We are an appliance moulder with our own assembly line and want a floor robot under our own label. Retailers ask for one machine that vacuums and mops, and we have none: a round robot vacuum and mop that maps rooms with a lidar turret.

1. It vacuums and mops in one pass, on hard floors and short carpet. It holds at least 300 ml of dust and 250 ml of water.
2. The rigid body is at most 390 mm across and 115 mm high. It notices when its turret or its front meets furniture.
3. Dry mass is at most 3.7 kg.
4. It runs on a 14.4 V battery at a rated 45 W, for at least 80 minutes at full power.
5. Sealed suction is at least 9 kPa.
6. It drives at 0.25 m/s or more, crosses door sills of 20 mm and stops at stairs.
7. It collects dirt lying up to 50 mm outside its body, along walls and in corners.
8. Its turret bears a person's tread of 60 kg (589 N).
9. It fits our charging dock: 20 V, 1 A, two contacts 64 mm apart and 53 mm above the floor, with an infrared beacon midway between them.
10. It takes our stock filter, 118 x 53 x 12 mm.
11. The user empties it and clears hair from everything that turns on the floor without tools.
12. We need 200,000 a year at a factory cost of no more than 75 euros. Our largest moulding press closes with 450 tonnes. Line staff press, plug, glue and screw; nobody adjusts or measures.

# The design

## What the limits fix first

The press sets the diameter before the furniture does. At 40 MPa in the mould, 450 t (4.4 MN) holds 110,000 mm², a disc of 375 mm. A 390 mm shell would not close. I take 353 mm over the bumper; the top shell, 173.3 mm in radius, then needs at most 385 t.

The load cases are:

- **Tread:** 589 N on the turret, 71 mm ahead of the centre. The caster touches down 124 mm ahead and the wheels 6 mm behind. The caster takes 589 x 77/130 = 349 N and each wheel 120 N.
- **Sill:** 3.6 kg with water, all on two wheels, is 17.7 N each.
- **Suction:** 10 kPa at the blower leaves 1 kPa for leaks.

## Dust, water and air in one disc

| Choice | Taken | Loses | Why |
|---|---|---|---|
| Water | Flat tank under the rear | Tank behind the bin in one bay | At the bay's width, 250 ml adds 33 mm to its length. Bay, duct and a 66 mm blower then reach 191 mm from the centre, past the wall even at 390 mm |
| Edge cleaning | One side brush | Two | The second adds a motor, a gearbox and a driver; cost decides |
| Wheel drive | Brushed can motor and moulded gears | Brushless hub motors | Two dearer, three-phase drives; cost decides |
| Main brush | Floating housing | Fixed housing | A fixed one lifts off in hollows and digs into carpet |

The bin sits in the middle under a lift-off lid, with the battery and main board in front and the blower behind. Air runs from the roller up a sloping throat, through the bin, mesh and filter, then down a duct to the blower and out at the left rear. Foam seals the partings from bin to blower. A one-fold rubber bellows joins the floating housing to the bay.

## Wheels that fall and still let the cloth press

Each gear case is also the swing arm, so one moulding holds motor, gears and wheel. It pivots 60 mm ahead of the axle and swings 27°, and the wheel can drop about 27 mm. The spring, 64 coils of 0.8 mm wire, pulls about 12 N on a 47.7 mm lever: 12 x 47.7/60 = 9.5 N at the tyre. Two wheels thus carry 19 N of the robot's 32 N, besides their own weight. The rest presses on caster, roller and cloth. A stiffer spring would take weight off the cloth.

From the running position the arm rises only 1° before its horn meets the well. Further load goes through that stop.

## What each motor must turn

| Axis | Reduction | Speed | Needed | Available |
|---|---|---|---|---|
| Wheel | 5 x 3.83 x 2.85 = 54.6 | 4,400/54.6 = 81 rpm, 0.30 m/s | 0.56 N m on a 20 mm sill (17.7 N x 31.6 mm) | 0.6 N m peak: 10 W in, half of it useful |
| Roller | 7.86 | 1,300 rpm | 0.05 N m, estimated | 13 W at 60 % gives 0.057 N m |
| Side brush | 4³ = 64 | 130 rpm | 0.05 N m, estimated | 1.5 W at 50 % gives 0.055 N m |
| Lidar | belt, 4.8 | 300 rpm | 4 mN m, estimated | 0.4 W at 40 % gives 5 mN m |

At the last wheel mesh 0.6 N m is 0.6/0.0148 = 41 N, on teeth of module 0.8 and 4.4 mm width. The wheel runs in a 6800 ball bearing and a plain bore in the cover. Acetal gears run against PA6 ones, which wear less together than like on like. The exception is the side brush's middle mesh, where one acetal gear is used twice. One pinion serves both wheel motors and the side brush.

The blower is bought: 28 W at 45,000 rpm.

## Reaching the wall and feeling it

The side brush turns 152 mm from the centre and sweeps 82 mm, so it reaches 151.6 + 82 - 176.5 = 57 mm past the body.

The bumper slides back 4 mm and swings 1° each way on a tongue at its nose. Two sprung levers break light beams. The turret's cap slides back 1.5 mm onto a switch. Four cliff sensors look down, all ahead of the axle.

## Water below, boards above

A pump behind the bin bay draws from the tank and feeds a closed rail under the belly, whose six 0.7 mm jets drip through the mop carrier onto the cloth. The tubes stay at the right rear, beside and behind the bay; the main board lies over the battery at the front. A gutter round the turret leads spills to drains behind the board.

Leads run over the wheel wells and beside the bay. Those to the moving arms and roller motor end in slack loops. A 10 A fuse covers the 7.2 A peak.

## Materials and processes at 200,000 a year

| Pieces | Material | Process and what it asks |
|---|---|---|
| Shells, chassis, housings, ducts, wheel gear cases | ABS | Injection moulding; walls mostly 1.6 to 2.4 mm, outer walls leaning 2.7° |
| Gears, levers, caster, side brush's gear case | Acetal, PA6 | Injection moulding; gates sunk below thrust faces |
| Bin, tank, windows, turret's cap | PC | Injection moulding; the tank's rim is flat, for glue |
| Tyres, roller sleeve | TPE | Moulded over hub and core |
| Side brush | TPU | Moulded over bought bristle tufts |
| Bellows, tank plug, water socket | EPDM, silicone | Pressed |
| Gaskets, felt, cloth | Foam, felt, fabric | Die cut |
| Charging plates | Brass C260 | Stamped, nickel-plated |
| Ballast | Galvanised steel DX51D | Blanked |
| Caster stem | Stainless steel 304 | Cold headed |
| Springs | Spring steel | Coiled |
| Boards | FR4 | Etched and populated |

ABS keeps the large pieces cheap. PC is kept for the windows, the clear bin, the tank and the turret's cap, which must bear a tread.

Bought parts include the motors, blower, pump, battery, lidar module, sensors, bearings, pins, magnets and screws.

## Building and opening it

The wheel, roller, side brush and lidar drives are built aside. The arms enter the chassis from below, their pivot pins go in from the sides, and the springs are hooked on. The caster and brush housing follow from below; ducts, blower, pump, board and lidar go in from above. The top shell is screwed on from below, then come the bumper, battery and bottom cover. Moulded seats place the gear pins, so nobody sets a gear mesh.

The user lifts the lid and bin and slides the tank out at the rear. Two latches free the roller guard, the side brush pulls off its snap head, and the caster roller pulls out with its axle. The battery is behind the bottom cover.

## Check against the brief

The model that follows doesn't yet hold the changes that the 20 mm sill and the caster's stem ask for; they must be made before it is released.

| Need | Verdict |
|---|---|
| Dust 300 ml | Met: 2,810 mm² x 131 mm, less the cover's finger wells, is about 350 ml |
| Water 250 ml | Met: 16,150 mm² x 18.3 mm, less bosses, is about 290 ml |
| One pass on both floors | To be tested; the cloth stays down on carpet unless the mop is taken off. Whether a damp cloth may cross carpet is open and must be asked of the buyer; if not, the carrier needs a lift |
| 390 x 115 mm | Met: 353 mm across, 105 mm high |
| Notices furniture | To be tested |
| 3.7 kg | Estimated at 3.3 kg; to be weighed |
| 45 W | To be tested in normal cleaning, for which power is rated: the ratings add to 55 W with every drive at full load |
| 80 minutes | To be tested: 75 Wh gives 100 minutes at 45 W, only 82 at 55 W. Boards and sensors come on top, and 80 minutes allow 56 W in all: their draw has to be added up, and beyond 1 W the pack must grow |
| 9 kPa | To be tested with all seals fitted |
| 0.25 m/s | Met at 14.4 V: 0.30 m/s at rated motor speed. A flat pack's 12 V or so gives about 0.25 m/s, with nothing over; to be worked out from the motor's curve |
| 20 mm sill | Missed: the bumper's foot is 19 mm up and the bottom cover's rim behind it 16.7 mm. A square sill of about 16 mm clears both, but must still lift the caster's round fork; to be tested. Foot and rim must rise above 20 mm, and a ramp must lead the fork up from there; its slope has to be worked out, and it takes room under the chassis. By friction alone the tyres would need 31.6/15 = 2.1 on the sill's edge, about twice what rubber gives, so their 1.6 mm tread blocks must hook over it or be made deeper. The wheels' grip and torque, 0.6 N m for 0.56, are then to be tested on the sill |
| Stairs | To be tested; reversing, it has only its map and the wheel-drop switches. So the controller must let it back only over floor that it has crossed forward since it was last set down. That saves two more cliff sensors behind the wheels, with their leads and inputs |
| 50 mm outside the body | Met in reach, at the front right only: 57 mm. Straight along a wall it is 122 + 82 - 176.5 = 27.5 mm, a miss: the controller must turn the front right to the wall, or the brush must sit further out; pick-up to be tested |
| 60 kg tread | To be tested; by the sums below, the caster's axle and the turret's roof and posts bear it, but its stem may not; the arms' horns are still to be worked out |
| Dock, filter | Met: contacts at ±32 mm and 53 mm up, the beacon's receiver midway; charging at 16.8 V and 1 A takes 17 W of the dock's 20; the filter fits its seat |
| No tools | Met for bin, roller, side brush and caster; to be tested for the drive wheels, which are screwed on and have no room in their wells to be drawn off. Their hubs are open between the spokes instead, with windows 16 mm wide for a fingertip. With the robot on its back the wheel stands out 27 mm further, which brings the axle's centre 27 - (35 - 11) = 3 mm clear of the belly, so fingers can reach the hair on it from the side |
| 75 euros | Not costed; pieces, bought parts and line time must be priced before release. Brushed motors, one side brush, shared gears and ABS serve it |
| 200,000 a year | Not shown: the large press's hours for shell, chassis and bottom cover have to be worked out |
| 450 t, no adjusting | Met by estimate: at most 385 t; moulded seats and stops set the gears and the moving pieces. The tank's cover and the charging plates are glued, as a weld and twisted legs would go beyond press, plug, glue and screw; the tank's joint is to be tested for leaks. The cloth's loop tapes are sewn, so it must be bought with them on |

The tread sets these sizes and materials. The caster roller's bore is narrowest in the middle, so it loads its 3 mm axle there: up to 349 N x 23.7 mm / 4 / 2.65 mm³ = 780 MPa. A plain pin would probably bend, so the axle is a through-hardened one, which bears about 1,500 MPa. The caster's 9 mm trail bends its 5 mm stem with up to 349 x 9/12.3 mm³ = 255 MPa; annealed 304 yields at about 210, so the stem must be thicker or of a harder grade. The turret's roof is 3 mm thick and sees 3 x 589/(4π x 3²) = 16 MPa; at 2 mm it would see 35 MPa and sag close to the turning head. Each post between the turret's windows has about 20 mm², so a heel right over one gives 589/20 = 29 MPa, half of what PC bears. Posts of 10 mm² would see 59 MPa and be crushed. In ABS they would have to be wider still, and every millimetre costs the lidar some view.

design.py (build123d, millimetres) builds the pieces and their assembly, and ends with product, the parts list, where each made piece names the folder of its shop programs. Its other words: bodies: what moves as one, the first standing still; joins: how the copies of a body hold; joints: a tree, each at 0 in the pose drawn; stops: copies that meet at the end of a range; couples: gears, screws, belts and cables; followers: pushed along until they touch; rolls: how it runs on the floor; springs: their two ends; cables: drawn only; order: each copy with the way it comes from, and how far; show: about six seconds of the product at work; along: threaded on before the wire is fixed; bends: pressed aside as the other moves; limbs: a latch, tab or flap that bends as part of its piece; yearly: how many are made in a year; spec: the ratings, loads, sizes and flows of such a product; drives: what moves each axis. Part 1 of 5:

FILE: design.py
"""Round robot vacuum and mop with a lidar turret. It drives toward -y; its left side is +x."""

import math
from functools import cache

from build123d import *


# Mouldings
WALL, SKIN, THIN = 2.0, 2.4, 1.6  # inner mouldings, white shells, gear cases
DRAFT, LEAN = 0.6, 2.7  # degrees: hidden walls, the white outer walls
CORNER, ROOT = 1.0, 0.6  # inside radii: where walls meet, and at the foot of a rib or boss
SHUT_OFF = 3  # degrees: edges along which a mould's halves meet
PLAY = 0.3
SIDES = (1, -1)  # left, right
BOSS, PILOT, CLEAR = 6.4, 2.3, 3.2  # for ST2.9 tapping screws
SMALL_BOSS, SMALL_PILOT, SMALL_CLEAR = 5.0, 1.75, 2.5  # for ST2.2

# Heights above the floor
TOP, DECK, LEDGE, TRAY = 105, 85, 81, 79
CEILING = DECK - SKIN
FLOOR, FLOOR_UNDER = 30, 28  # the chassis plate
BELLY, BELLY_TOP = 11, 13

# Top shell and lid
SHELL_R, SHELL_FOOT, SHELL_END = 173.3, 21, 4.5
DECK_R, APRON_R, APRON_END = 157.5, 166, -10  # radii at the shell's foot
APRON_FLAT = -163  # on the ledge's front edge, where the gate is cut off flush
VENT_Y, VENT_Z, VENT_PITCH, VENT_H, VENTS = (77, 118), 35, 3.2, 1.6, 7
LID_X, LID_TAPER, LID_FRONT, LID_CORNER, LID_REAR, LID_GAP, FINGER_RAMP, FINGER_NOTCH = 124, 5, -24, 79, 88, 0.5, 8, 80
MAGNETS = [(s * 104, 25) for s in SIDES]
SHELL_POSTS = [(s * x, y) for s in SIDES for x, y in ((36, -143), (86, -79), (128, 68))] + [(-58, 148), (76, 134)]
POST_TOP = 70
BUTTON_Y, BUTTON_PITCH, BUTTON_D, STRIP_L, STRIP_W = -129.5, 17.5, 12, 54, 16
BUTTON_BOARD_Z, BUTTON_SCREW_X, PCB, KEY_SWITCH_H = 74, 34, 1.6, 5  # 6 x 6 x 5 tactile switches
SWITCH_AT, SWITCH_EARS, SWITCH_Z = (-86, 25), 15, 70
REAR_WINDOW_W, REAR_WINDOW_Z, REAR_WINDOW_H = 90, 53, 18
PLATE_X, PLATE_Y, PLATE_W, PLATE_H, PLATE_T, PLATE_LEG = 32, 171, 14, 10, 0.5, 9

# Bumper
LIP_R, LIP_FOOT, LIP_TOP = 176.5, 19, 28
BUMPER_R, BUMPER_TOP_R, BUMPER_IN, BUMPER_END, BUMP = 174.2, 171.4, 160, -1, 4
WINDOW_W, WINDOW_H, WINDOW_Z, WINDOW_R, RECESS_Y = 56, 33, 56.3, 7, -164.5
RECESS = [(0, 61, 35.5, 0, 8.5), (1.2, 90, 38.5, -0.7, 10), (11, 96, 47, -2.7, 12)]  # rise, width, height, drop, corner
SLOT_ANGLE, SLOT_W, SLOT_H, SLOT_Z = 200.5, 56, 13, 45.5
STRIP_R, STRIP_SCREW_R, STRIP_SEAT = (171.3, 174.3), 171.3, 23
STRIP_SCREWS = (183, 212, 238, 270, 302, 328, 357)
KNOCK_RIBS, KNOCK_LUG_W, CATCH_CLEAR = STRIP_SCREWS[2:5:2], 10, 0.8  # a knock beside the nose ends with one of these ribs on a lug, clear of the catch's post
NOSE_Y, NOSE_W, YAW = -165, 13, 1  # the bumper slides back and swings about a tongue in its middle, by so many degrees
CATCHES, FLANK_TABS = [[(s * x, y) for s in SIDES] for x, y in ((92, -127), (156, -4))]
LIP_RUN_OUT, LIP_RUN_OUT_Z = (4.2, 6.4), 46  # the lip's step fades into the wall, so many degrees from each end
LEVER_AT, LEVER_Z, LEVER_T, LEVER_NOSE, LEVER_TAIL = (57, -138), 35, 4, 24, 24
LEVER_SPRING_Y, LEVER_SPRING_L, LEVER_SPRING_FREE, LEVER_SPRING_D, LEVER_SPRING_WIRE = 11, 13, 19, 5, 0.45
LEVER_MID, LEVER_SEAT = LEVER_Z + LEVER_T / 2, LEVER_AT[0] - 2 - LEVER_SPRING_L

# Chassis and bottom cover
CHASSIS_R, CHASSIS_REAR_R, CHASSIS_STEP = 163, 170.2, 8
COVER_R, COVER_FLAT_R, COVER_RIM, COVER_REAR = 169, 146, 16.7, 85
COVER_SCREWS = [(61, -127), (-61, -127), (110, -79), (147, 53), (-147, 53)]
COVER_SEAT = 18
UPSTAND_R, UPSTANDS = 167.4, [(5, 25), (49, 72), (115, 134), (154, 175)]
RIDGE_Y, RIDGE_Z, BULGE_X, BULGE_W, BULGE_Z, BULGE_WALL = (20, 42, 52), (9.6, 7.8), (84, 101), 38, 4.3, 1.5
COVER_NOTCH, BRUSH_RING, RELIEF = (166, -1, 7), (32, 27), 0.6
LABEL = (-52, 52, -105, -66)
CLIFFS, CLIFF_R, CLIFF_L, CLIFF_W = (190.5, 253, 287, 349.5), 160, 30, 8.6
CARPET_AT, CARPET_D, CARPET_WAY = (-40.5, -116), 15, (-38, -114.7)
PLUG_SLOT = (7.6, 5.4)  # passes a 4-way JST GH housing, 6.25 x 4.15
BATTERY, BATTERY_Y, BATTERY_Z = (135, 38, 38), -85, 14.4  # eight 18650 cells
BATTERY_BAY, BATTERY_ROOF, BATTERY_WAY = (-68.5, 75, -104.7, -65.3), 52.5, (71, -92)
BATTERY_EARS, BATTERY_EAR_Z, BATTERY_PLUG = [(-74.5, BATTERY_Y), (80.5, BATTERY_Y)], 19, (6, 12, 10)
PLUG_EARS, PLUG_SEAT = [(BATTERY_WAY[0], BATTERY_WAY[1] + s * 10) for s in SIDES], 58.5
BOARD_X, BOARD_Y, BOARD_Z = 66, (-136, -63), 60
BOARD_SCREWS = [(s * x, y) for s in SIDES for x, y in ((35, -122), (59, -70))]
PLUGS = {  # JST series, pins, x, y; at the board's front and rear edge they lie, elsewhere they stand
    "battery": ("VH", 3, 60, -101), "roller motor": ("VH", 2, 52, -85), "left drop": ("GH", 2, 60, -124), "buttons": ("GH", 6, 18, -119),
    "charge": ("PH", 2, -60, -96), "switch": ("PH", 2, -60, -104), "side motor": ("PH", 2, -60, -124), "wall": ("GH", 4, -52, -120), "right drop": ("GH", 2, -52, -109),
    **{f"{hand} {name}": (series, pins, s * x, y) for s, hand in zip(SIDES, ("left", "right")) for name, series, pins, x, y in (
        ("wheel", "PH", 6, 60, -84), ("side cliff", "GH", 4, 60, -115), ("front cliff", "GH", 4, 44, BOARD_Y[0]), ("bump", "GH", 4, 55, BOARD_Y[0]))},
    "carpet": ("GH", 4, -2, BOARD_Y[0]), "obstacle": ("GH", 4, 8, BOARD_Y[0]),
    **{name: (series, pins, x, BOARD_Y[1]) for name, series, pins, x in (
        ("lidar motor", "ZH", 2, -32), ("speaker", "PH", 2, -24.7), ("pump", "ZH", 2, -17.4), ("presence", "GH", 4, -8.7), ("dock", "GH", 3, 0.3), ("fan", "XH", 4, 11.3), ("lidar", "SH", 4, 23),
        ("turret", "GH", 2, 31.5))},
}
PLUG_HEIGHT = {"GH": 4.2, "PH": 6, "XH": 7, "VH": 11}
BALLAST_AT, BALLAST_T, BALLAST_PLATES, BALLAST_HOLES = (106, -103), 3, 3, 9
EYE_Y, EYE_Z, EYE_EARS = -141, 52, 17  # obstacle sensor
WALL_SENSOR_ANGLE, WALL_SENSOR_R, DOCK_SENSOR_Y, SENSOR_CARD = 194, 160, 163, (19, 6)
BUMP_SENSOR = (10, 6)
HALL_SENSOR, BIN_SENSOR_AT, BIN_MAGNET_AT, MOP_SENSOR_AT = (10, 6), (-75, 53), (-61, 48.5), (-110, 76)
MAGNET, MAGNET_SEAT, MAGNET_BOSS = (6, 3), 6.05, 9.4
BIN_MAGNET, BIN_MAGNET_SEAT, BIN_MAGNET_BOSS = (8, 4), 8.05, 11.4  # works its switch from the side, through the bay's wall

# Wheel modules; inside the gear case
TRACK, AXLE_Y, TYRE_R, TYRE_W, RIM_R, TREAD, BLOCKS = 234, 6, 35, 22, 30, 1.6, 20
ARM_X, ARM_TILT, ARM_DEPTH, ARM_R, ARM_NOSE_R, ARM_DROP = 129, 12, 13.8, 17.8, 15.2, 26
ARM_RISE = 1  # degrees left to the upper stop: the weight that the springs don't carry presses the cloth and the roller down
PIVOT, PIVOT_D, PIVOT_X, PIVOT_L = (-54, 25), 4, 99.7, 55
HORN_L, HORN_KNEE, HORN_W, HORN_T = 49, 36, 8, 4
HORN_X = ARM_X + ARM_DEPTH - HORN_T / 2
WHEEL_STAGES = [(0.5, 12, 60), (0.6, 12, 46), (0.8, 13, 37)]  # module and teeth, from the motor on
WHEEL_LAYERS = [(10.9, 2.4), (7.1, 3.1), (2, 4.4)]  # height above the case's back and face width
ARM_SCREWS = [(-8, 19), (-30, -19), (-44, 18)]
WHEEL_MOTOR_Z, WHEEL_MOTOR_SHAFT, MOTOR_SLEEVE, WHEEL_HEX, WHEEL_SHAFT_END = 8.7, 4.8, 21, 8, -17
WELL_X, WELL_Y, WELL_LOW, WELL_HIGH, TYRE_HOOD = (102, 147.5), (-69.5, 46), 66.5, 72, (131.5, -32, 32)
WHEEL_SPRING_D, WHEEL_SPRING_WIRE, WHEEL_SPRING_FREE = 7, 0.8, 62  # free length inside the hooks; hooked in, it leaves the cloth a share of the weight
DROP_SWITCH_AT, DROP_SEAT, DROP_PRESSED = (133, -44), WELL_LOW + WALL, 3
MICROSWITCH, SWITCH_STROKE, SWITCH_GUIDE = (5.8, 12.8, 6.5), 3.5, 1.2

# Gears
PRESSURE_ANGLE, SHIFT, BACKLASH, GEAR_PIN, PINION_W = 20, 0.3, 0.14, 2, 3
GEAR_GAP, END_PLAY, LEAD_IN = 0.7, 0.1, 0.3  # between wheels that overlap; to the thrust boss at each end of a hub
PIN_SEAT, PIN_EYE, GEAR_BORE = GEAR_PIN - 0.03, GEAR_PIN + 0.05, GEAR_PIN + 0.1  # pressed to the floor of a blind seat, steadied and trapped by the cover
GATE_R, GATE_SINK = 4.5, 0.4  # a wheel's gate lies beside its thrust face, and under it
RIM_GATE_R, PINION_GATE_R, AXLE_GATE_R, CASTER_GATE_R, TANK_GATE = 7, 1.9, 2.7, 2.55, (0, 115)  # other gates
GATE_TRACK = 2.4  # width of the groove or dimple that clears a gate's mark in a close wall
PIN_SLOT = 0.2  # each way; takes up what two mouldings differ by between their pins

# Caster
CASTER_Y, CASTER_WELL, FORK_R, FORK_Z, TRAIL, CASTER_R, CASTER_W = -133, 49, 22.5, (6.5, 26.8), 9, 12, 21
STEM_D, STEM_COLLAR, STEM_TOP, CASTER_BEARING_TOP = 5, 35, 51.5, 49
CASTER_AXLE, AXLE_THROAT, AXLE_FINGER = (3, 28), 2.4, (1.5, 19)  # the axle snaps in between two fingers: their thickness and the height of their root

# Main brush
ROLLER_X, ROLLER_Y, ROLLER_R, ROLLER_L, CORE_R, SLEEVE_R, FIN_TWIST = -8, -29, 20, 154, 11, 12.6, 55
FINS, BRISTLE_ROWS, TUFT_PITCH, TUFT_GAP = (30, 90, 210, 270), (150, 330), 4, 1
ROW_FOOT, ROW_RIB_R = (11.9, 13), 14.2  # radii of a bristle row's foot and of the rib that is moulded over it
HOUSING_X, HOUSING_R, HOUSING_FOOT = (-96, 82.5), 23.5, 10.5
FLOAT_Y, FLOAT, FLOAT_ARMS, FLOAT_TAIL, FLOAT_STOP_X = 28, (-2.5, 5), (-89, 79), 14, 30  # degrees: the roller rests on the floor at 0
FLOAT_KEEPERS, KEEPER_Z = [(x + 8.4, FLOAT_Y + 4.9) for x in FLOAT_ARMS], ROLLER_R - 1.6
BELLOWS_FOLD, BELLOWS_WALL, BELLOWS_SQUEEZE = 5, 0.9, 0.3
THROAT_W, THROAT_Y, THROAT_SLOPE = 66, (-18, 5), 34  # on a slope of 45 degrees y + z is constant
COMB_TEETH, COMB_PITCH, COMB_Z, COMB_SCREW = 25, 3.3, 46.5, 47
GUARD, GUARD_Z, SOLE, SOLE_Z, MOUTH = (-99, 82.3, -60, 15), 8.5, (-94, 78, -52, -2), 4, (-88, 72, -46, -14)
LATCHES, LATCH_W, LATCH_Y, HOOK_Y, HOOK_Z = (-70, 54), 16, (5, 12.5), -57, 22
LIP_SCREWS, LIP_SCREW_Y, LIP_SEAT = (-77, -31, 15, 61), -6.5, 6.5
ROLLER_MOTOR_AT, IDLER_ANGLE = (-16, 35), 75  # from the roller's axis
ROLLER_MODULE, ROLLER_TEETH = 0.6, (12, 44, 14, 38, 30)  # pinion, cluster, idler, output
ROLLER_LAYERS, ROLLER_CASE_DEPTH = [(1.9, 4), (6.7, 5)], 12
ROLLER_CASE_EARS, ROLLER_CASE_SCREWS = [(-27, 1), (28, 1)], [(-14.8, 7.5), (19.5, 28), (-8, 51.8)]
DOG_R, DOG_ANGLE, DOG_BACKLASH, DOG_Z, ROLLER_SWING = (1.8, 4.4), 36, 13, (7.3, 11.1, 14.2), 7  # root, crown and tip, from the roller's end
STUB_D, STUB_Z, STUB_BUSH_Z = 3, 3.8, 10  # the output gear's second bearing

# Side brush
BRUSH_AT, BRUSH_R, BRUSH_ARMS, BRUSH_ARM_D, DISH_R = (-122, -90), 82, (20, 140, 260), 4.6, (16, 46)
BRUSH_ROOT, BRUSH_TIP, TUFT_KNEE, TUFT_Z, TUFT_T, TUFT_ROOT = (8, 14.5), (33, 8.4), 50, 1.2, 2.4, 8  # radius, height
STRAND, STRANDS = 1.2, 4
SIDE_HEADING, SIDE_STAGE, SIDE_FACE, SIDE_CASE_R, SIDE_DEPTH = -32, (0.5, 12, 48), 3.5, 14.7, 14.7
SIDE_COVER_SCREWS, SIDE_MOUNTS, SIDE_NOSE, SIDE_SQUARE = [(10, 16.2), (44, -16.2)], [(31, -18.3), (36, 18.3)], 19, 5.4
SIDE_BARB_D, SIDE_PIN_Z, SIDE_MOTOR_SHAFT = 7.2, (31.6, 27.6), 5.5  # the floors of the two pins' seats

# Lidar
LIDAR_Y, TURRET_R, TURRET_WINDOW, TURRET_WINDOW_Z, TURRET_POSTS = -71, 33.5, 50, (87, 95.5), (90, 210, 330)
TURRET_POST_W, TURRET_ROOF, LIDAR_WAY = 8, 3, (14, 14)  # each post and the roof bear a heel
SOCKET_RELIEF = 1  # under the base and its coil, for the fan's socket
LIDAR_Z, LIDAR_POSTS = 68, [(s * 42, y) for s in SIDES for y in (-29, 1)]
CAP_FOOT_R, CAP_FOOT_Z, CAP_FEET, CAP_GIVE, CAP_FINGER_Y = 39.5, 77, (60, 120, 210, 330), 1.5, 42  # the cap slides back onto a switch
CAP_SEAT_R, GUTTER_R, DRAINS, TURRET_SWITCH_Y, TURRET_PRESSED = (31, 33.4), (37, 38.6), (45, 78, 102), 44.5, 0.5
HEAD_R, HEAD_TOP, TABLE_Z, HEAD_SCREW_X = 28, 100, 77, 17.4
ENCODER_R, ENCODER_TEETH, ENCODER_TOOTH, INDEX_TOOTH, FORK_ANGLE = 21, 15, 4.4, 2, 45  # the narrow tooth is in the fork when the head looks ahead
LIDAR_MOTOR_AT, BELT_Z, BELT_D, BELT_R = (-44, 24), 74.6, 1.5, (27.75, 5.75)
LENSES, LENS_Z = (-13, 11), 91

# Bin and air way
BAY_X, BAY_Y, BAY_FLOOR, BAY_TOP, BAY_SLOPE = 68.7, (-12, 26, 80), 16, 76.5, 50
BIN_X, BIN_Y, BIN_TOP, BIN_WALL, BIN_SLOPE, BIN_TAB_Y = 67.9, (-11, 27, 78), 76, 2.2, 53, 40
INLET_W, INLET_L, INLET_Y = 52, 12, (-6.5, 0.5, 4)  # middle of the hole in throat, bay and bin
FILTER, FILTER_Y, MESH_T = (118, 53, 12), 61, 3
GASKET, GASKET_GAP, FOAM = 1.5, 1, 3.5  # flat foam gaskets as cut and as squeezed; the thick seals, squeezed to 2.4 or 2.5
BIN_LID_Z, BIN_BARB_Z, FLAP, FLAP_ROOT = BIN_TOP + GASKET_GAP, 62.5, (58, -16, 11, 0.5), -11  # flap: width, upper and lower end, thickness
GRILLE_X, GRILLE_Z, RISER_Y, DUCT_TOP = 59, (34, 69), 90, 44
FAN_AT, FAN_R, FAN_Z, FAN_H, FAN_EAR_R, FAN_EARS, FAN_EAR_Z = (22, 125), 33, 48, 22, 39, (45, 135, 200), 56
DUCT_SCREWS, EXHAUST_SCREWS, EXHAUST_TOP = [(-9, 131), (54, 127), (-66.6, 86.5), (66.6, 86.5)], [(92, 85), (100, 121)], 74
PUMP_AT, PUMP_Z, SPEAKER_ANGLE, SPEAKER_R, EAR_Z = (-90, 108), 45, 143, 156, 38

# Tank and mop
TANK_X, TANK_FRONT, TANK_R, TANK_Z, TANK_FLANGE = 124, 85.5, 175.5, (5.2, 25.7), 3.5
SPIGOT, FILLER_AT, NOZZLE_AT, MOP_PEGS = (-90, 19), (85, 115), (-80, 66), [(s * 60, 125) for s in SIDES]
TANK_RAIL, TANK_LATCH_Y, TANK_BARB, PEG_TOP = (3, 23), 166.5, 1.9, 9.2
CLOTH_X, CLOTH_FRONT, CLOTH_R, CLOTH_T = 129, 58, 170, 3.2
JETS, JET_D, DRIP_RAIL_Z = [((k - 2.5) * CLOTH_X / 3, NOZZLE_AT[1]) for k in range(6)], 0.7, 8.4
NOZZLE_SEAL = (8.2, 4, 4)  # outside, bore, height
HOOK_TAPE, HOOK_TAPES, TAPE_T = (110, 20), [(62, 94), (-62, 94), (0, 146)], (0.5, 0.3)  # hooks, loops


# Outlines and features

def polar(radius, angle, origin=(0, 0)):
    return origin[0] + radius * math.cos(math.radians(angle)), origin[1] + radius * math.sin(math.radians(angle))


def heading(a, b):
    return math.degrees(math.atan2(b[1] - a[1], b[0] - a[0]))


def turned_by(point, angle, origin=(0, 0)):
    return polar(math.hypot(*point), heading((0, 0), point) + angle, origin)


def closed(arcs):
    """A face from points and three-point arcs, joined by straight lines."""
    edges = []
    for this, following in zip(arcs, arcs[1:] + arcs[:1]):
        if len(this) == 3:
            edges.append(Edge.make_three_point_arc(*this))
        if (Vector(this[-1]) - Vector(following[0])).length > 1e-6:
            edges.append(Edge.make_line(this[-1], following[0]))
    return Face(Wire(edges))


def poly(*corners):
    """A polygon; a third number rounds that corner."""
    arcs = []
    for k, corner in enumerate(corners):
        before, here, after = (Vector(*c[:2]) for c in (corners[k - 1], corner, corners[(k + 1) % len(corners)]))
        radius = corner[2] if len(corner) > 2 else 0
        a, b = (before - here).normalized(), (after - here).normalized()
        half = math.radians(a.get_angle(b)) / 2
        run, bulge = radius / math.tan(half), radius / math.sin(half) - radius
        arcs.append((here + a * run, here + (a + b).normalized() * bulge, here + b * run) if radius else (here,))
    return closed(arcs)


def rect(x0, x1, y0, y1, radius=0):
    (x0, x1), (y0, y1) = sorted((x0, x1)), sorted((y0, y1))
    return poly((x0, y0, radius), (x1, y0, radius), (x1, y1, radius), (x0, y1, radius))


def centred(width, height, radius=0, at=(0, 0)):
    return rect(at[0] - width / 2, at[0] + width / 2, at[1] - height / 2, at[1] + height / 2, radius)


def disc(diameter, at=(0, 0)):
    return Face(Wire.make_circle(diameter / 2, Plane(origin=at)))


def discs(diameter, places):
    return [disc(diameter, at) for at in places]


def ring(outer, inner, at=(0, 0)):
    return Face(disc(outer, at).outer_wire(), [disc(inner, at).outer_wire()])


def sector(inner, outer, half, middle=0):
    return closed([tuple(polar(r, middle + way * a) for a in (-half, 0, half)) for r, way in ((outer, 1), (inner, -1))])


def hexagon(flats):
    return poly(*[polar(flats / math.sqrt(3), 60 * k) for k in range(6)])


def hull(*circles):
    """The band round circles (centre, radius), given anticlockwise."""
    ways = [heading(a, b) - math.degrees(math.acos((r - s) / math.dist(a, b))) for (a, r), (b, s) in zip(circles, circles[1:] + circles[:1])]
    spans = [(ways[k - 1], (ways[k] - ways[k - 1]) % 360) for k in range(len(circles))]
    return closed([tuple(polar(r, start + span * f, at) for f in (0, 0.5, 1)) for (at, r), (start, span) in zip(circles, spans)])


def segment(radius, front, half_width, corner):
    """The part of a disc behind y = front and within half_width of the middle, with round corners."""
    face = (disc(2 * radius).rotate(Axis.Z, -90) & rect(-half_width, half_width, front, 2 * radius)).face()
    return face.fillet_2d(corner, face.vertices())


def grown(face, by):
    return Face(face.outer_wire().offset_2d(by, Kind.INTERSECTION))


def at_rim(face, radius, angle):
    """An outline moved out to the radius, with its x along the rim and its y outward."""
    return Rot(0, 0, angle - 90) * Pos(0, radius) * face


def facing(angle, radius=0, z=0):
    """An upright plane that looks outward at that angle."""
    return Plane((*polar(radius, angle), z), (*polar(1, angle + 90), 0), (*polar(1, angle), 0))


def slope(total, x=0, y=0):
    """The plane y + z = total, which looks up and back."""
    return Plane((x, y, total - y), (1, 0, 0), (0, 1, 1))


def prisms(outlines, start, end, draft=DRAFT, on=Plane.XY):
    """Extrusions that have the outline's size at start and narrow toward end."""
    solids, way = [], Vector(0, 0, end - start)
    for outline in outlines if isinstance(outlines, list) else [outlines]:
        for face in outline.faces():
            solid = Solid.extrude(Pos(0, 0, start) * face, way)
            if draft:
                walls = [f for f in solid.faces() if abs(f.normal_at().Z) < 0.5]
                solid = solid.draft(walls, Plane((0, 0, start), z_dir=way), draft)
            solids.append(on.location * solid)
    return solids


def pad(outlines, start, end, draft=DRAFT, on=Plane.XY):
    add(prisms(outlines, start, end, draft, on))


def pocket(outlines, start, end, draft=DRAFT, on=Plane.XY):
    add(prisms(outlines, start, end, draft, on), mode=Mode.SUBTRACT)


def room(outline, mouth, floor, radius=CORNER, draft=DRAFT):
    """The inside of a box: it narrows toward its floor, which meets the walls in a radius."""
    solid = prisms(outline, mouth, floor, draft)[0]
    return solid.fillet(radius, level(solid, floor))


def plate(outlines, start, end, on=Plane.XY):
    pad(outlines, start, end, 0, on)


def holes(diameter, places, start, end, on=Plane.XY):
    pocket(discs(diameter, places), start, end, 0, on)


def spun(profile, at=(0, 0)):
    """A profile of (radius, height) corners, revolved about z; the seam lies behind."""
    return Pos(*at) * Solid.revolve(facing(0).location * poly(*profile), 360, Axis.Z)


def turn(*profile, at=(0, 0), mode=Mode.ADD):
    add(spun(profile, at), mode=mode)


def blend(sections, mode=Mode.ADD):
    add(Solid.make_loft([face.outer_wire() for face in sections], ruled=True), mode=mode)


def bores(diameter, places, start, end, on=Plane.XY):
    """Holes that narrow toward their end, so that the core pin draws."""
    pocket(discs(diameter, places), start, end, DRAFT, on)


def seats(diameter, places, mouth, end):
    """Holes for pins, with a lead-in at the mouth."""
    r, way = diameter / 2, math.copysign(LEAD_IN, end - mouth)
    add([spun([(0, mouth), (r + LEAD_IN, mouth), (r, mouth + way), (r, end), (0, end)], at) for at in places], mode=Mode.SUBTRACT)


def taper(depth):
    return depth * math.tan(math.radians(DRAFT))


def posts(diameter, places, root, tip, radius=ROOT):
    """Round posts with a radius at the root."""
    r, sunk = diameter / 2, root + math.copysign(0.5, root - tip)
    add([spun([(0, sunk), (r + radius + 0.1, sunk), (r + radius + 0.1, root), (r, root, radius), (r - taper(abs(tip - root)), tip), (0, tip)], at) for at in places])


def bosses(places, root, tip, outside=BOSS, pilot=PILOT, depth=9, radius=0):
    """Screw bosses with their pilot holes and lead-ins, and a radius at the root where there is room for one."""
    way = math.copysign(1, root - tip)
    if radius:
        posts(outside, places, root, tip, radius)
    else:
        pad(discs(outside, places), root, tip)
    add([spun([(0, tip), (pilot / 2 + 0.3, tip), (pilot / 2, tip + 0.3 * way), (pilot / 2 - taper(depth), tip + depth * way), (0, tip + depth * way)], at) for at in places], mode=Mode.SUBTRACT)


def small_bosses(places, root, tip, depth=6.5):
    bosses(places, root, tip, SMALL_BOSS, SMALL_PILOT, depth)


def both(point):
    return [(s * point[0], point[1]) for s in SIDES]


def level(part, z):
    return part.edges().filter_by(lambda e: abs(e.bounding_box().min.Z - z) < 1e-3 and e.bounding_box().size.Z < 1e-3)


def gate_track(radius, at=(0, 0), width=GATE_TRACK):
    return ring(2 * radius + width, 2 * radius - width, at)


def round_corners(part, radius, where=lambda x, y, z: True, least=10):
    """Rounds the sharp inside corners that run at least so far; where chooses among them by their middle."""
    sides = {}
    for face in part.faces():
        for edge in face.edges():
            if edge.length > least and where(*[round(v, 2) for v in edge @ 0.5]):
                sides.setdefault(edge, []).append((face.normal_at(edge @ 0.5), edge % 0.5))
    hollow = lambda one, other: one[0].cross(one[1]).dot(other[0]) > 0.5
    fillet([edge for edge, pair in sides.items() if len(pair) == 2 and hollow(*pair)], radius)


def teeth(module, count, shift):
    """An involute spur gear's outline, with a tooth on +x."""
    pitch, angle = module * count / 2, math.radians(PRESSURE_ANGLE)
    base, tip, root = pitch * math.cos(angle), pitch + module * (1 + shift), pitch - module * (1.25 - shift)
    involute = lambda r: math.tan(math.acos(base / r)) - math.acos(base / r)
    half = lambda r: math.degrees((math.pi / 2 + 2 * shift * math.tan(angle) - BACKLASH / 2) / count + involute(pitch) - involute(r))
    foot = max(base, root)
    flank, arcs = (foot, 0.6 * foot + 0.4 * tip, tip), []
    for k in range(count):
        middle = 360 * k / count
        arcs += [(polar(root, middle - half(foot)),), tuple(polar(r, middle - half(r)) for r in flank)]
        arcs += [tuple(polar(r, middle + half(r)) for r in flank[::-1]), (polar(root, middle + half(foot)),)]
    return closed(arcs)


def spacing(module, first, second):
    return module * (first + second) / 2


def meshed(centres, pairs):
    """The angle of each gear of a train, so that its teeth stand in the gaps of the one before."""
    angles = [0]
    for a, b, (driver, driven) in zip(centres, centres[1:], pairs):
        phase = (heading(a, b) - angles[-1]) * driver / 360
        angles.append(heading(b, a) - (0.5 - phase) * 360 / driven)
    return angles


# Skin

def leaning(radius, z, foot=SHELL_FOOT):
    """The radius of an outer wall at the height z."""
    return radius - (z - foot) * math.tan(math.radians(LEAN))


def deck_outline(inset=0, corner=2):
    front = disc(2 * (DECK_R - inset)).rotate(Axis.Z, 90)
    face = (segment(SHELL_R - inset, SHELL_END + inset, 2 * SHELL_R, 7 - inset) + front).face()
    return face.fillet_2d(corner + inset, [v for v in face.vertices() if abs(math.hypot(v.X, v.Y) - DECK_R + inset) < 0.01 and abs(v.Y - SHELL_END - inset) < 0.01])


def lid_outline(grow=0, rear=0):
    x, front, corner = LID_X + grow, LID_FRONT - grow, LID_CORNER + grow + rear
    return poly((x, front, 30 + grow), (x - LID_TAPER, corner, 34 + grow), (0, LID_REAR + grow + rear, 1000), (LID_TAPER - x, corner, 34 + grow), (-x, front, 30 + grow))


def vent_slits():
    return [rect(*VENT_Y, VENT_Z + k * VENT_PITCH, VENT_Z + k * VENT_PITCH + VENT_H, 0.6) for k in range(VENTS)]


def button_outline(grow=0, at=(0, 0)):
    return hull(*[((at[0] + s * (STRIP_L - STRIP_W) / 2, at[1]), STRIP_W / 2 + grow) for s in SIDES])


def make_top_shell():
    with BuildPart() as part:
        pad(deck_outline(), SHELL_FOOT, DECK, LEAN)
        fillet(level(part, DECK), 3)
        front = rect(-200, 200, -200, SHELL_END + 6.5)
        pad(disc(2 * APRON_R).rotate(Axis.Z, 90) & front, SHELL_FOOT, LEDGE, LEAN)
        add(room(deck_outline(SKIN, 1.6), SHELL_FOOT, CEILING, ROOT, LEAN), mode=Mode.SUBTRACT)  # follows the rounded edge of the deck
        add(room(disc(2 * (APRON_R - SKIN)).rotate(Axis.Z, 90), SHELL_FOOT, LEDGE - SKIN, SKIN / 2, LEAN), mode=Mode.SUBTRACT)
        pocket(rect(-200, 200, -200, APRON_END), SHELL_FOOT, LEDGE - SKIN, SHUT_OFF)
        pocket(rect(-200, 200, -200, SHELL_END - 0.5), SHELL_FOOT, STRIP_SEAT + 0.5, 0)
        pocket(rect(-20, 20, -200, APRON_FLAT), LEDGE, LEDGE - SKIN)
        # Tray under the lid, with a finger ramp along its rear edge
        blend([Pos(0, 0, z) * lid_outline(LID_GAP + SKIN + grow, rear) for z, grow, rear in ((TRAY - SKIN, -0.2, 0), (TRAY + 0.6, 0, 0), (CEILING + 0.4, 0.2, FINGER_RAMP - 1))])
        blend([Pos(0, 0, z) * lid_outline(LID_GAP + grow, rear) for z, grow, rear in ((TRAY, -taper(2.5), 0), (TRAY + 2.5, 0, 0), (DECK + 0.4, 0.3, FINGER_RAMP + 1))], Mode.SUBTRACT)
        pocket([rect(-BAY_X, BAY_X, BAY_Y[0], BAY_Y[2] - 0.6, 3), centred(2 * BAY_X + 6, 20, 1, (0, BIN_TAB_Y))], TRAY - SKIN, TRAY, 0)
        pocket(centred(12, 8, 1, (0, BAY_Y[0])), TRAY - SKIN, TRAY - SKIN + 2 * GATE_SINK)  # clears the mark of the chassis's gate
        pad(discs(MAGNET_BOSS, MAGNETS), TRAY - SKIN, TRAY - SKIN - 2.2)
        holes(MAGNET_SEAT, MAGNETS, TRAY, TRAY - MAGNET[1])
        pocket(centred(5, 12, 1, SWITCH_AT), TRAY - SKIN, TRAY, 0)
        small_bosses([(SWITCH_AT[0], SWITCH_AT[1] + s * SWITCH_EARS) for s in SIDES], TRAY - SKIN, SWITCH_Z)
        # Turret and buttons
        turn((0, CEILING), (TURRET_R + 2, CEILING), (TURRET_R + 2, DECK - 1.3, 1), (TURRET_R + 4, DECK), (0, DECK), at=(0, LIDAR_Y), mode=Mode.SUBTRACT)
        pocket(button_outline(-0.15, (0, BUTTON_Y)), CEILING, DECK, 0)  # squeezes the keypad's wall against spills
        small_bosses(both((BUTTON_SCREW_X, BUTTON_Y)), CEILING, BUTTON_BOARD_Z + PCB)
        bosses(SHELL_POSTS, CEILING, POST_TOP, depth=12.5, radius=ROOT)
        pad([centred(1.4, 9, 0, at) for at in both(DROP_SWITCH_AT)], CEILING + 0.2, DROP_SEAT + MICROSWITCH[2] + 0.1)  # hold the drop switches down
        # Rear wall: vents, dock window and the tank's opening
        for s in SIDES:
            pocket(vent_slits(), s * 160, s * 115, 0, Plane.YZ)
        pocket(centred(REAR_WINDOW_W + PLAY, REAR_WINDOW_H + PLAY, 4), 175, 155, 0, facing(90, 0, REAR_WINDOW_Z))
        pocket(rect(-TANK_X - TANK_FLANGE - 0.4, TANK_X + TANK_FLANGE + 0.4, TANK_FRONT, 200), FLOOR, SHELL_FOOT, -SHUT_OFF)
    return part.part


def make_lid():
    with BuildPart() as part:
        pad(lid_outline(), TRAY, DECK, 1.5)
        fillet(level(part, DECK), 1)
        pocket(lid_outline(-1.8), TRAY, CEILING, 1.5)
        pocket(centred(FINGER_NOTCH, 20, 0, (0, LID_REAR - 2)), TRAY, CEILING, SHUT_OFF)
        pad(discs(8.8, MAGNETS), CEILING, TRAY)
        pad([rect(x - 0.7, x + 0.7, BIN_Y[0] + 3, BIN_Y[2] - 3) for x in (-55, -28, 28, 55)], CEILING, BIN_LID_Z + BIN_WALL + 0.1)  # hold the bin down on its seal
        holes(MAGNET_SEAT, MAGNETS, TRAY, TRAY + MAGNET[1])
    return part.part


def make_button_strip():
    """A soft keypad: its thin top gives under a finger."""
    keys = [(k * BUTTON_PITCH, 0) for k in (-1, 0, 1)]
    with BuildPart() as part:
        plate(button_outline(2.5), CEILING - 1.2, CEILING)
        plate(button_outline(), CEILING, DECK)
        pocket(button_outline(-1.2), CEILING - 1.2, DECK - 1.1)
        pad(discs(BUTTON_D, keys), DECK, DECK + 0.4, 40)
        pad(discs(2.4, keys), DECK - 1.1, BUTTON_BOARD_Z + PCB + KEY_SWITCH_H + 0.2)  # plungers
        pad(discs(3.4, both((STRIP_L / 2 + 0.6, 0))), CEILING - 1.2, BUTTON_BOARD_Z + PCB - 0.45)  # legs that the board squeezes
    return part.part


def wall_band(outer, inner, foot=SHELL_FOOT):
    """The room between two radii that lean like the outer walls."""
    return spun([(leaning(r, z, foot), z) for r, z in ((inner, 25), (outer, 25), (outer, 70), (inner, 70))]).rotate(Axis.Z, -90)


def make_rear_window():
    on, inside = facing(90, 0, REAR_WINDOW_Z), SHELL_R - SKIN
    with BuildPart() as part:
        add(prisms(centred(REAR_WINDOW_W, REAR_WINDOW_H, 4), 160, 175, on=on)[0] & wall_band(SHELL_R - 0.2, inside))
        add(prisms(centred(REAR_WINDOW_W + 6, REAR_WINDOW_H + 6, 5), 158, 175, 0, on)[0] & wall_band(inside, inside - 1.3))
        pad([centred(PLATE_W + 3, PLATE_H + 3, 2, at) for at in both((PLATE_X, 0))], 166.5, PLATE_Y, 2, on)
        pocket([centred(PLATE_W - 8, PLATE_H - 2, 1, at) for at in both((PLATE_X, 0))], 160, PLATE_Y - 2, on=on)
        pocket([centred(1.6, 5.08, 0, (x + s * (PLATE_W / 2 - 0.76), 0)) for x, _ in both((PLATE_X, 0)) for s in SIDES], PLATE_Y, 158, DRAFT, on)
    return part.part


def make_charging_plate():
    """A face with two legs bent back, which are pressed through the rear window."""
    half, bend = PLATE_W / 2, 0.5
    with BuildPart() as part:
        section = poly((-half, -PLATE_LEG), (-half, PLATE_T, bend + PLATE_T), (half, PLATE_T, bend + PLATE_T), (half, -PLATE_LEG), (half - PLATE_T, -PLATE_LEG),
                       (half - PLATE_T, 0, bend), (PLATE_T - half, 0, bend), (PLATE_T - half, -PLATE_LEG))
        plate(section, -2.5, 2.5, Plane.XZ)
        plate(centred(PLATE_W - 4, PLATE_H, 1), 0, PLATE_T)
    return part.part


def recess_sections(grow=0):
    return [facing(270, -RECESS_Y + rise - grow, WINDOW_Z + drop).location * centred(w + 2 * grow, h + 2 * grow, r + grow) for rise, w, h, drop, r in RECESS]


def bumper_profile():
    outer = [(LIP_R, LIP_FOOT), (LIP_R - 0.15, LIP_TOP, 1), (BUMPER_R, LIP_TOP + 1.8, 1.5), (BUMPER_TOP_R, DECK, 5.5), (BUMPER_IN, DECK, 1.2)]
    inner = [(BUMPER_IN - 0.05, CEILING), (BUMPER_TOP_R - SKIN + 0.1, CEILING - 0.2, 3.2), (BUMPER_R - SKIN, LIP_TOP + 0.6), (LIP_R - WALL - 0.1, LIP_TOP - 1.4), (LIP_R - WALL, LIP_FOOT)]
    return outer, inner


def slot_sections():
    """The side window's opening, flared so that a slide along x draws it."""
    return [facing(SLOT_ANGLE, r, SLOT_Z).location * centred(SLOT_W + w, SLOT_H + h, 4.2) for r, w, h in ((BUMPER_R + 1, 6.4, 2.2), (BUMPER_R - 6.6, -0.2, 0.2))]


def bumper_half():
    """The room in front of the bumper's ends."""
    return across(poly((BUMPER_END, LIP_FOOT), (BUMPER_END - 0.8, DECK + 0.01, 4), (-200, DECK + 0.01), (-200, LIP_FOOT)), -200, 200)


def lip_run_out(end, way):
    """The wedge that fills the lip's step near an end of the bumper."""
    wall = lambda z: leaning(BUMPER_R, z, LIP_TOP + 1.8)
    wedge = lambda foot, top: poly((wall(LIP_TOP) - 1, LIP_TOP - 0.6), (foot, LIP_TOP - 0.6), (wall(top) - 0.3, top), (wall(top) - 1, top))
    steps = [(-1, LIP_R - 0.35, LIP_RUN_OUT_Z), (LIP_RUN_OUT[0], LIP_R - 0.35, LIP_RUN_OUT_Z), (LIP_RUN_OUT[1], BUMPER_R - 0.2, LIP_TOP + 6)]
    return Solid.make_loft([(facing(end + way * a - 90).location * wedge(foot, top)).outer_wire() for a, foot, top in steps], ruled=True)


def make_bumper():
    outer, inner = bumper_profile()
    with BuildPart() as part:
        turn(*outer, *inner)
        add([lip_run_out(180, 1), lip_run_out(360, -1)])
        envelope = spun([(0, LIP_FOOT + 1), (BUMPER_R - 1, LIP_FOOT + 1), (BUMPER_TOP_R - 1, DECK - 5), (0, DECK - 5)])
        add(Solid.make_loft([f.outer_wire() for f in recess_sections(WALL)], ruled=True) & envelope)
        # Ribs that take the strip's screws
        within = spun([(0, STRIP_SEAT), (LIP_R - 1, STRIP_SEAT), (LIP_R - 1.2, LIP_TOP - 0.8), (BUMPER_R - 1, LIP_TOP + 1), (BUMPER_TOP_R - 0.8, DECK - 1, 4.6), (0, DECK - 1)])
        add([rib & within for rib in prisms([at_rim(rect(-2.3, 2.3, -2.3, 6, 1.8), STRIP_SCREW_R, a) for a in STRIP_SCREWS], STRIP_SEAT - 0.1, DECK - 0.5, -DRAFT)])
        bores(SMALL_PILOT, [polar(STRIP_SCREW_R, a) for a in STRIP_SCREWS], STRIP_SEAT, STRIP_SEAT + 5.2)
        blend(recess_sections(), Mode.SUBTRACT)
        pocket(centred(WINDOW_W + PLAY, WINDOW_H + PLAY, WINDOW_R), 1, -3, 0, facing(270, -RECESS_Y, WINDOW_Z))
        blend(slot_sections(), Mode.SUBTRACT)
        add(bumper_half(), mode=Mode.INTERSECT)
    return part.part


def make_front_window():
    with BuildPart() as part:
        plate(centred(WINDOW_W + 5, WINDOW_H + 4, WINDOW_R + 2), -WALL - 1.2, -WALL)
        pad(centred(WINDOW_W, WINDOW_H, WINDOW_R), -WALL, 1.4)
        fillet(level(part, 1.4), 0.7)
        pocket(centred(WINDOW_W - 3.6, WINDOW_H - 3.6, WINDOW_R - 1.8), -WALL - 1.2, -0.4, 1)
    return part.part


def make_side_window():
    """Facing -y; it is turned to its slot."""
    on, inside = facing(270, 0, SLOT_Z), BUMPER_R - SKIN - 0.02
    with BuildPart() as part:
        add(prisms(centred(SLOT_W, SLOT_H, 4), 166, 175, on=on)[0] & wall_band(inside + 1.3, inside, LIP_TOP + 0.6))
        add(prisms(centred(SLOT_W + 4, SLOT_H + 8, 3), 164, 175, on=on)[0] & wall_band(inside, inside - 1.2, LIP_TOP + 0.6))
    return part.part


def make_bumper_strip():
    inner, outer = STRIP_R
    top, places = LIP_FOOT + WALL, [polar(STRIP_SCREW_R, a) for a in STRIP_SCREWS]
    bound = (disc(2 * outer).rotate(Axis.Z, 90) & rect(-200, 200, -200, BUMPER_END - 0.3)).face()
    with BuildPart() as part:
        plate(bound - disc(2 * inner), LIP_FOOT, top + 0.9)
        # The nose runs in the chassis's fork; the catches hold the bumper against its springs
        plate(rect(-NOSE_W / 2, NOSE_W / 2, -STRIP_SCREW_R, NOSE_Y + 1.4, 0.5), LIP_FOOT, top)
        plate([rect(x - 5.7, x + 5.7, y - 25, y + 5, 2) & bound for x, y in CATCHES], LIP_FOOT, top)
        pocket([rect(x - 3, x + 3, y - BUMP - 2.05 - CATCH_CLEAR, y + 2.05, 0.9) for x, y in CATCHES], LIP_FOOT, top, 0)
        tab = lambda y: WELL_X[1] + WALL + (y + 2 - NOSE_Y) * math.sin(math.radians(YAW))
        plate([rect(math.copysign(tab(y), x), 1.2 * x, y - BUMP - 3, y + 2) & bound for x, y in FLANK_TABS], LIP_FOOT, top)
        lands = [at_rim(rect(-NOSE_W / 2, NOSE_W / 2, -3.9, 2.8, 1.5), STRIP_SCREW_R, a) for a in STRIP_SCREWS]
        plate(lands, LIP_FOOT, top)
        pad(lands, top, STRIP_SEAT)
        pocket([at_rim(rect(-2.4, 2.4, -2.4, 6, 2.2), STRIP_SCREW_R, a) for a in STRIP_SCREWS], LIP_FOOT, top, 0)
        holes(SMALL_CLEAR, places, top, STRIP_SEAT)
    return part.part


def turret_windows():
    """The room of the three windows, each with the way that its slide draws."""
    (low, high), reach = TURRET_WINDOW_Z, TURRET_R + 25
    edge = TURRET_R * math.sin(math.radians(TURRET_POSTS[2]) + math.asin(TURRET_POST_W / 2 / TURRET_R))
    front = prisms(rect(-TURRET_WINDOW / 2, TURRET_WINDOW / 2, low, high, 2), 14, reach, -DRAFT, facing(270))[0]
    side = prisms(rect(edge, reach, low, high, 2), 0, reach, -DRAFT, Plane.YZ)[0] & prisms(rect(TURRET_POST_W / 2, reach + 5, low - 0.4, high + 0.4, 2.4), reach, -reach, 0, Plane.XZ)[0]
    return [(front, (0, -1, 0)), (side, (1, 0, 0)), (side.mirror(Plane.YZ), (-1, 0, 0))]


def cap_feet():
    return [polar(CAP_FOOT_R, a) for a in CAP_FEET]

def make_lidar_cap():
    """Its wall stands on the base's ring; a knock slides it back on slotted feet, and its finger works the switch."""
    top, slot = CAP_FOOT_Z + WALL, SMALL_BOSS / 2 + 0.15
    with BuildPart() as part:
        turn((TURRET_R + 0.3, CAP_FOOT_Z), (TURRET_R - 0.1, TOP, 2.6), (0, TOP), (0, TOP - TURRET_ROOF), (TURRET_R - 2.6, TOP - TURRET_ROOF, 0.8), (TURRET_R - 2.2, CAP_FOOT_Z))
        plate([at_rim(rect(-4, 4, -7, 0), CAP_FOOT_R, a) for a in CAP_FEET], CAP_FOOT_Z, top)
        plate([hull(((x, y), 4.4), ((x, y - CAP_GIVE), 4.4)) for x, y in cap_feet()], CAP_FOOT_Z, top)
        pocket([hull(((x, y - 0.15), slot), ((x, y - CAP_GIVE + 0.15), slot)) for x, y in cap_feet()], CAP_FOOT_Z, top, 0)
        plate(rect(-2.5, 2.5, TURRET_R - 1, CAP_FINGER_Y), CAP_FOOT_Z, top)
        pad(rect(-2.5, 2.5, CAP_FINGER_Y - WALL, CAP_FINGER_Y), CAP_FOOT_Z, LIDAR_Z + WALL + 1)
        add([window for window, _ in turret_windows()], mode=Mode.SUBTRACT)
    return part.part


def belly_profile(lift):
    return [(0, BELLY + lift), (COVER_FLAT_R, BELLY + lift, 30), (COVER_R, COVER_RIM + lift)]


def dish(lift):
    """The room under the dish in which the side brush turns."""
    return spun([(0, BELLY - 1), (DISH_R[1] + 5, BELLY - 1), (DISH_R[1], BELLY + lift), (DISH_R[0], COVER_RIM + lift, 20), (0, COVER_RIM + lift)], BRUSH_AT)


def bulge(lift):
    """The side profile of the bulge under the roller's gear case."""
    half = BULGE_W / 2 - lift
    return poly((ROLLER_Y - half, BELLY + 0.5 + lift), (ROLLER_Y - 7, BULGE_Z + lift, 12), (ROLLER_Y + 7, BULGE_Z + lift, 12), (ROLLER_Y + half, BELLY + 0.5 + lift))


def ridge(lift):
    """The side profile of the ridge under the float's pivot, which falls at its rear to lead a sill under the mop's lip."""
    (front, knee, rear), (high, low) = RIDGE_Y, RIDGE_Z
    return poly((front + lift, BELLY + lift + 0.5), (front + 4 + lift / 2, high + lift, 3), (knee + lift / 4, high + lift), (rear - 1 - lift, low + 1.2 * lift), (rear - lift, BELLY + lift + 0.5))


def make_bottom_cover():
    x0, _, y0, y1 = GUARD
    with BuildPart() as part:
        turn(*belly_profile(0), *belly_profile(WALL)[::-1])
        above = spun([*belly_profile(1)[:2], (COVER_R - 0.5, COVER_RIM + 1), (COVER_R - 0.5, FLOOR), (0, FLOOR)])
        add(dish(WALL) & above)
        add(dish(0), mode=Mode.SUBTRACT)
        holes(20, [BRUSH_AT], BELLY, FLOOR)
        # Ridge under the float pivot, bulge under the roller's gear case, label field
        plate(ridge(0), -WELL_X[0], WELL_X[0], Plane.YZ)
        pocket(ridge(WALL), WALL - WELL_X[0], WELL_X[0] - WALL, 0, Plane.YZ)
        add(prisms(bulge(0), *BULGE_X, 0, Plane.YZ)[0] & prisms(rect(BULGE_X[0], BULGE_X[1], -60, 0), BELLY + 1, 0, 3)[0])
        add(prisms(bulge(BULGE_WALL), 80, 110, 0, Plane.YZ)[0] & prisms(rect(70, BULGE_X[1] - WALL, -60, 0), BELLY_TOP + 1, 0, 3)[0], mode=Mode.SUBTRACT)
        pocket(rect(*LABEL, 2), BELLY, BELLY + PLAY, 0)
        pocket(rect(x0 - 0.8, BULGE_X[0], y1 - 4, RIDGE_Y[0] + 4), BELLY_TOP, BELLY_TOP - RELIEF, 0)  # the brush housing's flange sinks into this
        # Shallow reliefs ahead of the cliff windows and round the side brush's hub
        reliefs = prisms([sector(CLIFF_R + 5.2, COVER_R + 1, 6, a) for a in (*CLIFFS[1:3], CLIFFS[0] + 11, CLIFFS[3] - 11)], BELLY, FLOOR, 0)
        add([relief & spun([*belly_profile(RELIEF)[:2], (COVER_R + 2, COVER_RIM + RELIEF + 0.5), (COVER_R + 2, 0), (0, 0)]) for relief in reliefs], mode=Mode.SUBTRACT)
        pocket(ring(*BRUSH_RING, BRUSH_AT), BELLY, COVER_RIM + RELIEF, 0)
        # Screw cups, the cup of the nozzle's seal, and the posts that keep the arms' pivots from working out
        for at in COVER_SCREWS:
            add(spun([(0, BELLY), (5.6, BELLY), (5.2, COVER_SEAT), (0, COVER_SEAT)], at) & above)
        pocket(discs(7, COVER_SCREWS), BELLY, COVER_SEAT - WALL, 2)
        holes(CLEAR, COVER_SCREWS, BELLY, COVER_SEAT)
        pad(disc(NOZZLE_SEAL[0] + 3, NOZZLE_AT), BELLY_TOP, BELLY_TOP + NOZZLE_SEAL[2] + 0.5)
        seats(NOZZLE_SEAL[0] - 0.2, [NOZZLE_AT], BELLY_TOP + NOZZLE_SEAL[2] + 0.5, BELLY_TOP)
        add([post & above for post in prisms([centred(2, 4, 0, at) for at in both((PIVOT_X + PIVOT_L + 1.4, PIVOT[0]))], BELLY, PIVOT[1] + 1)])
        add([rib & above for rib in prisms([centred(9, 1.6, 0, at) for at in CATCHES + FLANK_TABS], BELLY, LIP_FOOT - 0.12)])  # the bumper's tongues slide on these
        # Openings
        wells = [poly(*[(s * x, y, 1.5) for x, y in ((104, -45), (WELL_X[1] - 0.6, -45), (WELL_X[1] - 0.6, 28), (134, 28), (134, WELL_Y[1]), (104, WELL_Y[1]))]) for s in SIDES]
        windows = [at_rim(centred(CLIFF_L - 1.6, CLIFF_W - 1, 1.5), CLIFF_R, a) for a in CLIFFS]
        rear = rect(-TANK_X - TANK_FLANGE - 1, TANK_X + TANK_FLANGE + 1, COVER_REAR, 200)
        notches = [rect(s * COVER_NOTCH[0], s * 200, *COVER_NOTCH[1:], 2) for s in SIDES]
        pocket([*wells, *windows, *notches, rear, rect(x0 - 0.8, BULGE_X[0] + 0.01, y0 - 0.8, y1 + 0.8, 4), disc(CASTER_WELL, (0, CASTER_Y)), disc(CARPET_D - 2, CARPET_AT), disc(3, NOZZLE_AT)], 0, FLOOR, 0)
    return part.part


def make_drip_rail():
    """Shut by the bottom cover, it is a closed channel. The pump runs in bursts of 90 ml/min, which take 0.5 kPa at the jets and a tenth of that along the channel, so all six give alike."""
    length, at = 2 * JETS[-1][0] + 4, (0, NOZZLE_AT[1])
    with BuildPart() as part:
        blend([Pos(0, 0, z) * centred(length + 2 * grow, 5 + 2 * grow, 1 + grow, at) for z, grow in ((DRIP_RAIL_Z, 0.8), (BELLY - 0.5, 2.8), (BELLY, 2.82))])
        pocket(centred(length, 5, 1.5, at), BELLY, DRIP_RAIL_Z + 1.1, 10)
        holes(JET_D, JETS, DRIP_RAIL_Z, BELLY)
    return part.part


# Chassis

def across(profile, x0, x1):
    """A side profile (y, z), drawn across from x0 to x1."""
    return prisms(profile, x0, x1, 0, Plane.YZ)[0]


def over_slope(total, knee, reach=100):
    """What lies above the slope y + z = total, or behind the upright wall at y = knee that continues it downward."""
    return across(poly((total - 100, 100), (knee, total - knee), (knee + 0.4, 0), (200, 0), (200, 100)), -reach, reach)


def well_outline(grow=0):
    return rect(WELL_X[0] - grow, WELL_X[1] + grow, WELL_Y[0] - grow, WELL_Y[1] + grow, 2 + grow)


def both_wells(grow):
    return [well_outline(grow), well_outline(grow).mirror(Plane.YZ)]


def beside_hood(z, grow=0):
    """The room above z beside the higher part of a wheel well, which lies over the tyre, and across behind it as the spring's anchor."""
    x, front, back = TYRE_HOOD
    outline = poly((0, -100), (200, -100), (200, back + WALL - grow), (x + grow, back + WALL - grow, 3.6 - grow), (x + grow, front - grow, 1.6 + grow), (0, front - grow))
    return prisms(outline, z, DECK, -DRAFT)[0]


def horn_reach(z, lean):
    """How far the horn's edge stands from the pivot at the height z, when it leans by that angle."""
    return (z - PIVOT[1]) * math.tan(math.radians(lean)) + HORN_W / 2 / math.cos(math.radians(lean))


def bay_outline():
    return rect(-BAY_X - WALL, BAY_X + WALL, BAY_Y[0] - WALL, BAY_Y[2] + WALL, 4)


def rail_outlines():
    return [rect(s * (TANK_X + 0.4), s * (TANK_X + TANK_FLANGE + 0.4), *[TANK_FRONT + y for y in TANK_RAIL]) for s in SIDES]


def bump_sensor_at(side):
    return side * (LEVER_AT[0] - 8.5), LEVER_AT[1] + LEVER_TAIL + 0.5


def pivot_hole():
    """The left pivot's pin goes in from outboard, through a lead-in, to the floor of the inboard lug."""
    r, mouth = PIVOT_D / 2 + 0.04, WELL_X[1] + 4.1
    return along_x(0, *PIVOT) * spun([(0, PIVOT_X - 0.1), (r, PIVOT_X - 0.1), (r, mouth - 0.5), (r + 0.5, mouth), (r + 0.5, 200), (0, 200)])


def wheel_well():
    """The left well: a stepped hood with the horn's slot, the switch's seat and the lugs of the arm's pivot."""
    switch, deck, ahead, behind = DROP_SWITCH_AT, DROP_SEAT, horn_reach(DROP_SEAT, ARM_DROP / 2 + ARM_RISE), horn_reach(DROP_SEAT, ARM_DROP / 2)
    with BuildPart() as part:
        add(prisms(well_outline(WALL), FLOOR, WELL_HIGH + WALL)[0] - beside_hood(deck, WALL - 0.1))
        plate(well_outline(WALL), FLOOR_UNDER, FLOOR)
        pad(well_outline(WALL), FLOOR_UNDER, COVER_RIM + WALL + 0.1)
        pad(rect(WELL_X[0] - 3.6, WELL_X[1] + 4.2, PIVOT[0] - 4.5, PIVOT[0] + 4.5, 1), FLOOR_UNDER, COVER_RIM + WALL + 0.1)
        add(prisms(well_outline(0.2), BELLY, WELL_HIGH)[0] - beside_hood(WELL_LOW), mode=Mode.SUBTRACT)
        round_corners(part, CORNER, lambda x, y, z: z >= WELL_LOW, least=2)
        add(pivot_hole(), mode=Mode.SUBTRACT)
        plate(centred(MICROSWITCH[0] + 2.8, MICROSWITCH[1] + 2.8, 1, switch), deck, deck + 2.5)
        pocket(centred(MICROSWITCH[0] + 0.2, MICROSWITCH[1] + 0.2, 0.3, switch), deck, WELL_HIGH, 0)
        pocket([rect(HORN_X - HORN_T / 2 - 0.5, HORN_X + HORN_T / 2 + 0.5, PIVOT[0] - ahead, PIVOT[0] + behind), disc(3.4, switch), centred(10, 14, 1.5, (WELL_X[0] + 5.8, PIVOT[0]))], WELL_LOW - CORNER, deck, 0)
        holes(2.6, [(HORN_X, TYRE_HOOD[2] + WALL + 2.7)], WELL_HIGH, WELL_HIGH + WALL)
    return part.part


def battery_bay():
    x0, x1, y0, y1 = BATTERY_BAY
    outline, roof = rect(x0 - WALL, x1 + WALL, y0 - WALL, y1 + WALL, 3), BATTERY_ROOF + WALL
    with BuildPart() as part:
        pad(outline, FLOOR, roof)
        plate(outline, FLOOR_UNDER, FLOOR)
        pad(outline, FLOOR_UNDER, BELLY_TOP + 10.4)
        add(room(rect(x0, x1, y0, y1, 1.5), BELLY_TOP + 10, BATTERY_ROOF), mode=Mode.SUBTRACT)
        pad(rect(BATTERY[0] / 2 + 0.4, x1 + 1, BATTERY_Y + 5, BATTERY_Y + 7.2), BATTERY_ROOF, BELLY_TOP + 10.4)
        round_corners(part, ROOT, least=20)
        pocket(centred(BATTERY_PLUG[0] + PLAY, BATTERY_PLUG[1] + PLAY, 0.5, BATTERY_WAY), BATTERY_ROOF - CORNER, roof, 0)
        small_bosses(PLUG_EARS, roof, PLUG_SEAT, depth=5.1)
        bosses([at for at in BOARD_SCREWS if at[1] > y0], roof, BOARD_Z, depth=5.4)
        holes(PILOT - 0.1, [at for at in BOARD_SCREWS if at[1] > y0], BOARD_Z - 5, BOARD_Z - 6.9)
        bosses([(x, y + LIDAR_Y) for x, y in LIDAR_POSTS], roof, LIDAR_Z, depth=13.5)
    return part.part


def lidar_prop():
    """The ledge that bears the rear of the lidar's base when the turret is pressed."""
    return rect(-6, 6, BAY_Y[0] - WALL - 4, BAY_Y[0] - 1)


def bin_bay():
    """With its sloping inlet wall, the notch for the duct's grille and those for the bin's catches."""
    with BuildPart() as part:
        pad(bay_outline(), FLOOR, BAY_TOP)
        plate(bay_outline(), FLOOR_UNDER, FLOOR)
        pad(bay_outline(), FLOOR_UNDER, BAY_FLOOR - WALL)
        add(over_slope(BAY_SLOPE - WALL * math.sqrt(2), BAY_Y[1] - WALL - 0.4), mode=Mode.INTERSECT)
        add(bay_room(), mode=Mode.SUBTRACT)
        round_corners(part, CORNER, least=1)
        pocket(centred(INLET_W, INLET_L, 4, (ROLLER_X, INLET_Y[1])), 60, 35)
        pocket(rect(-GRILLE_X - 3.6, GRILLE_X + 3.6, BAY_Y[2] - 3, BAY_Y[2] + 5), BAY_TOP, FLOOR)
        plate(lidar_prop(), LIDAR_Z - WALL, LIDAR_Z)
        pocket(centred(2 * BAY_X + 8, 20, 0, (0, BIN_TAB_Y)), BAY_TOP, BIN_BARB_Z - 4.5)
    return part.part


def bay_room():
    return prisms(rect(-BAY_X, BAY_X, BAY_Y[0], BAY_Y[2], 2), BAY_TOP, BAY_FLOOR)[0] & over_slope(BAY_SLOPE, BAY_Y[1])
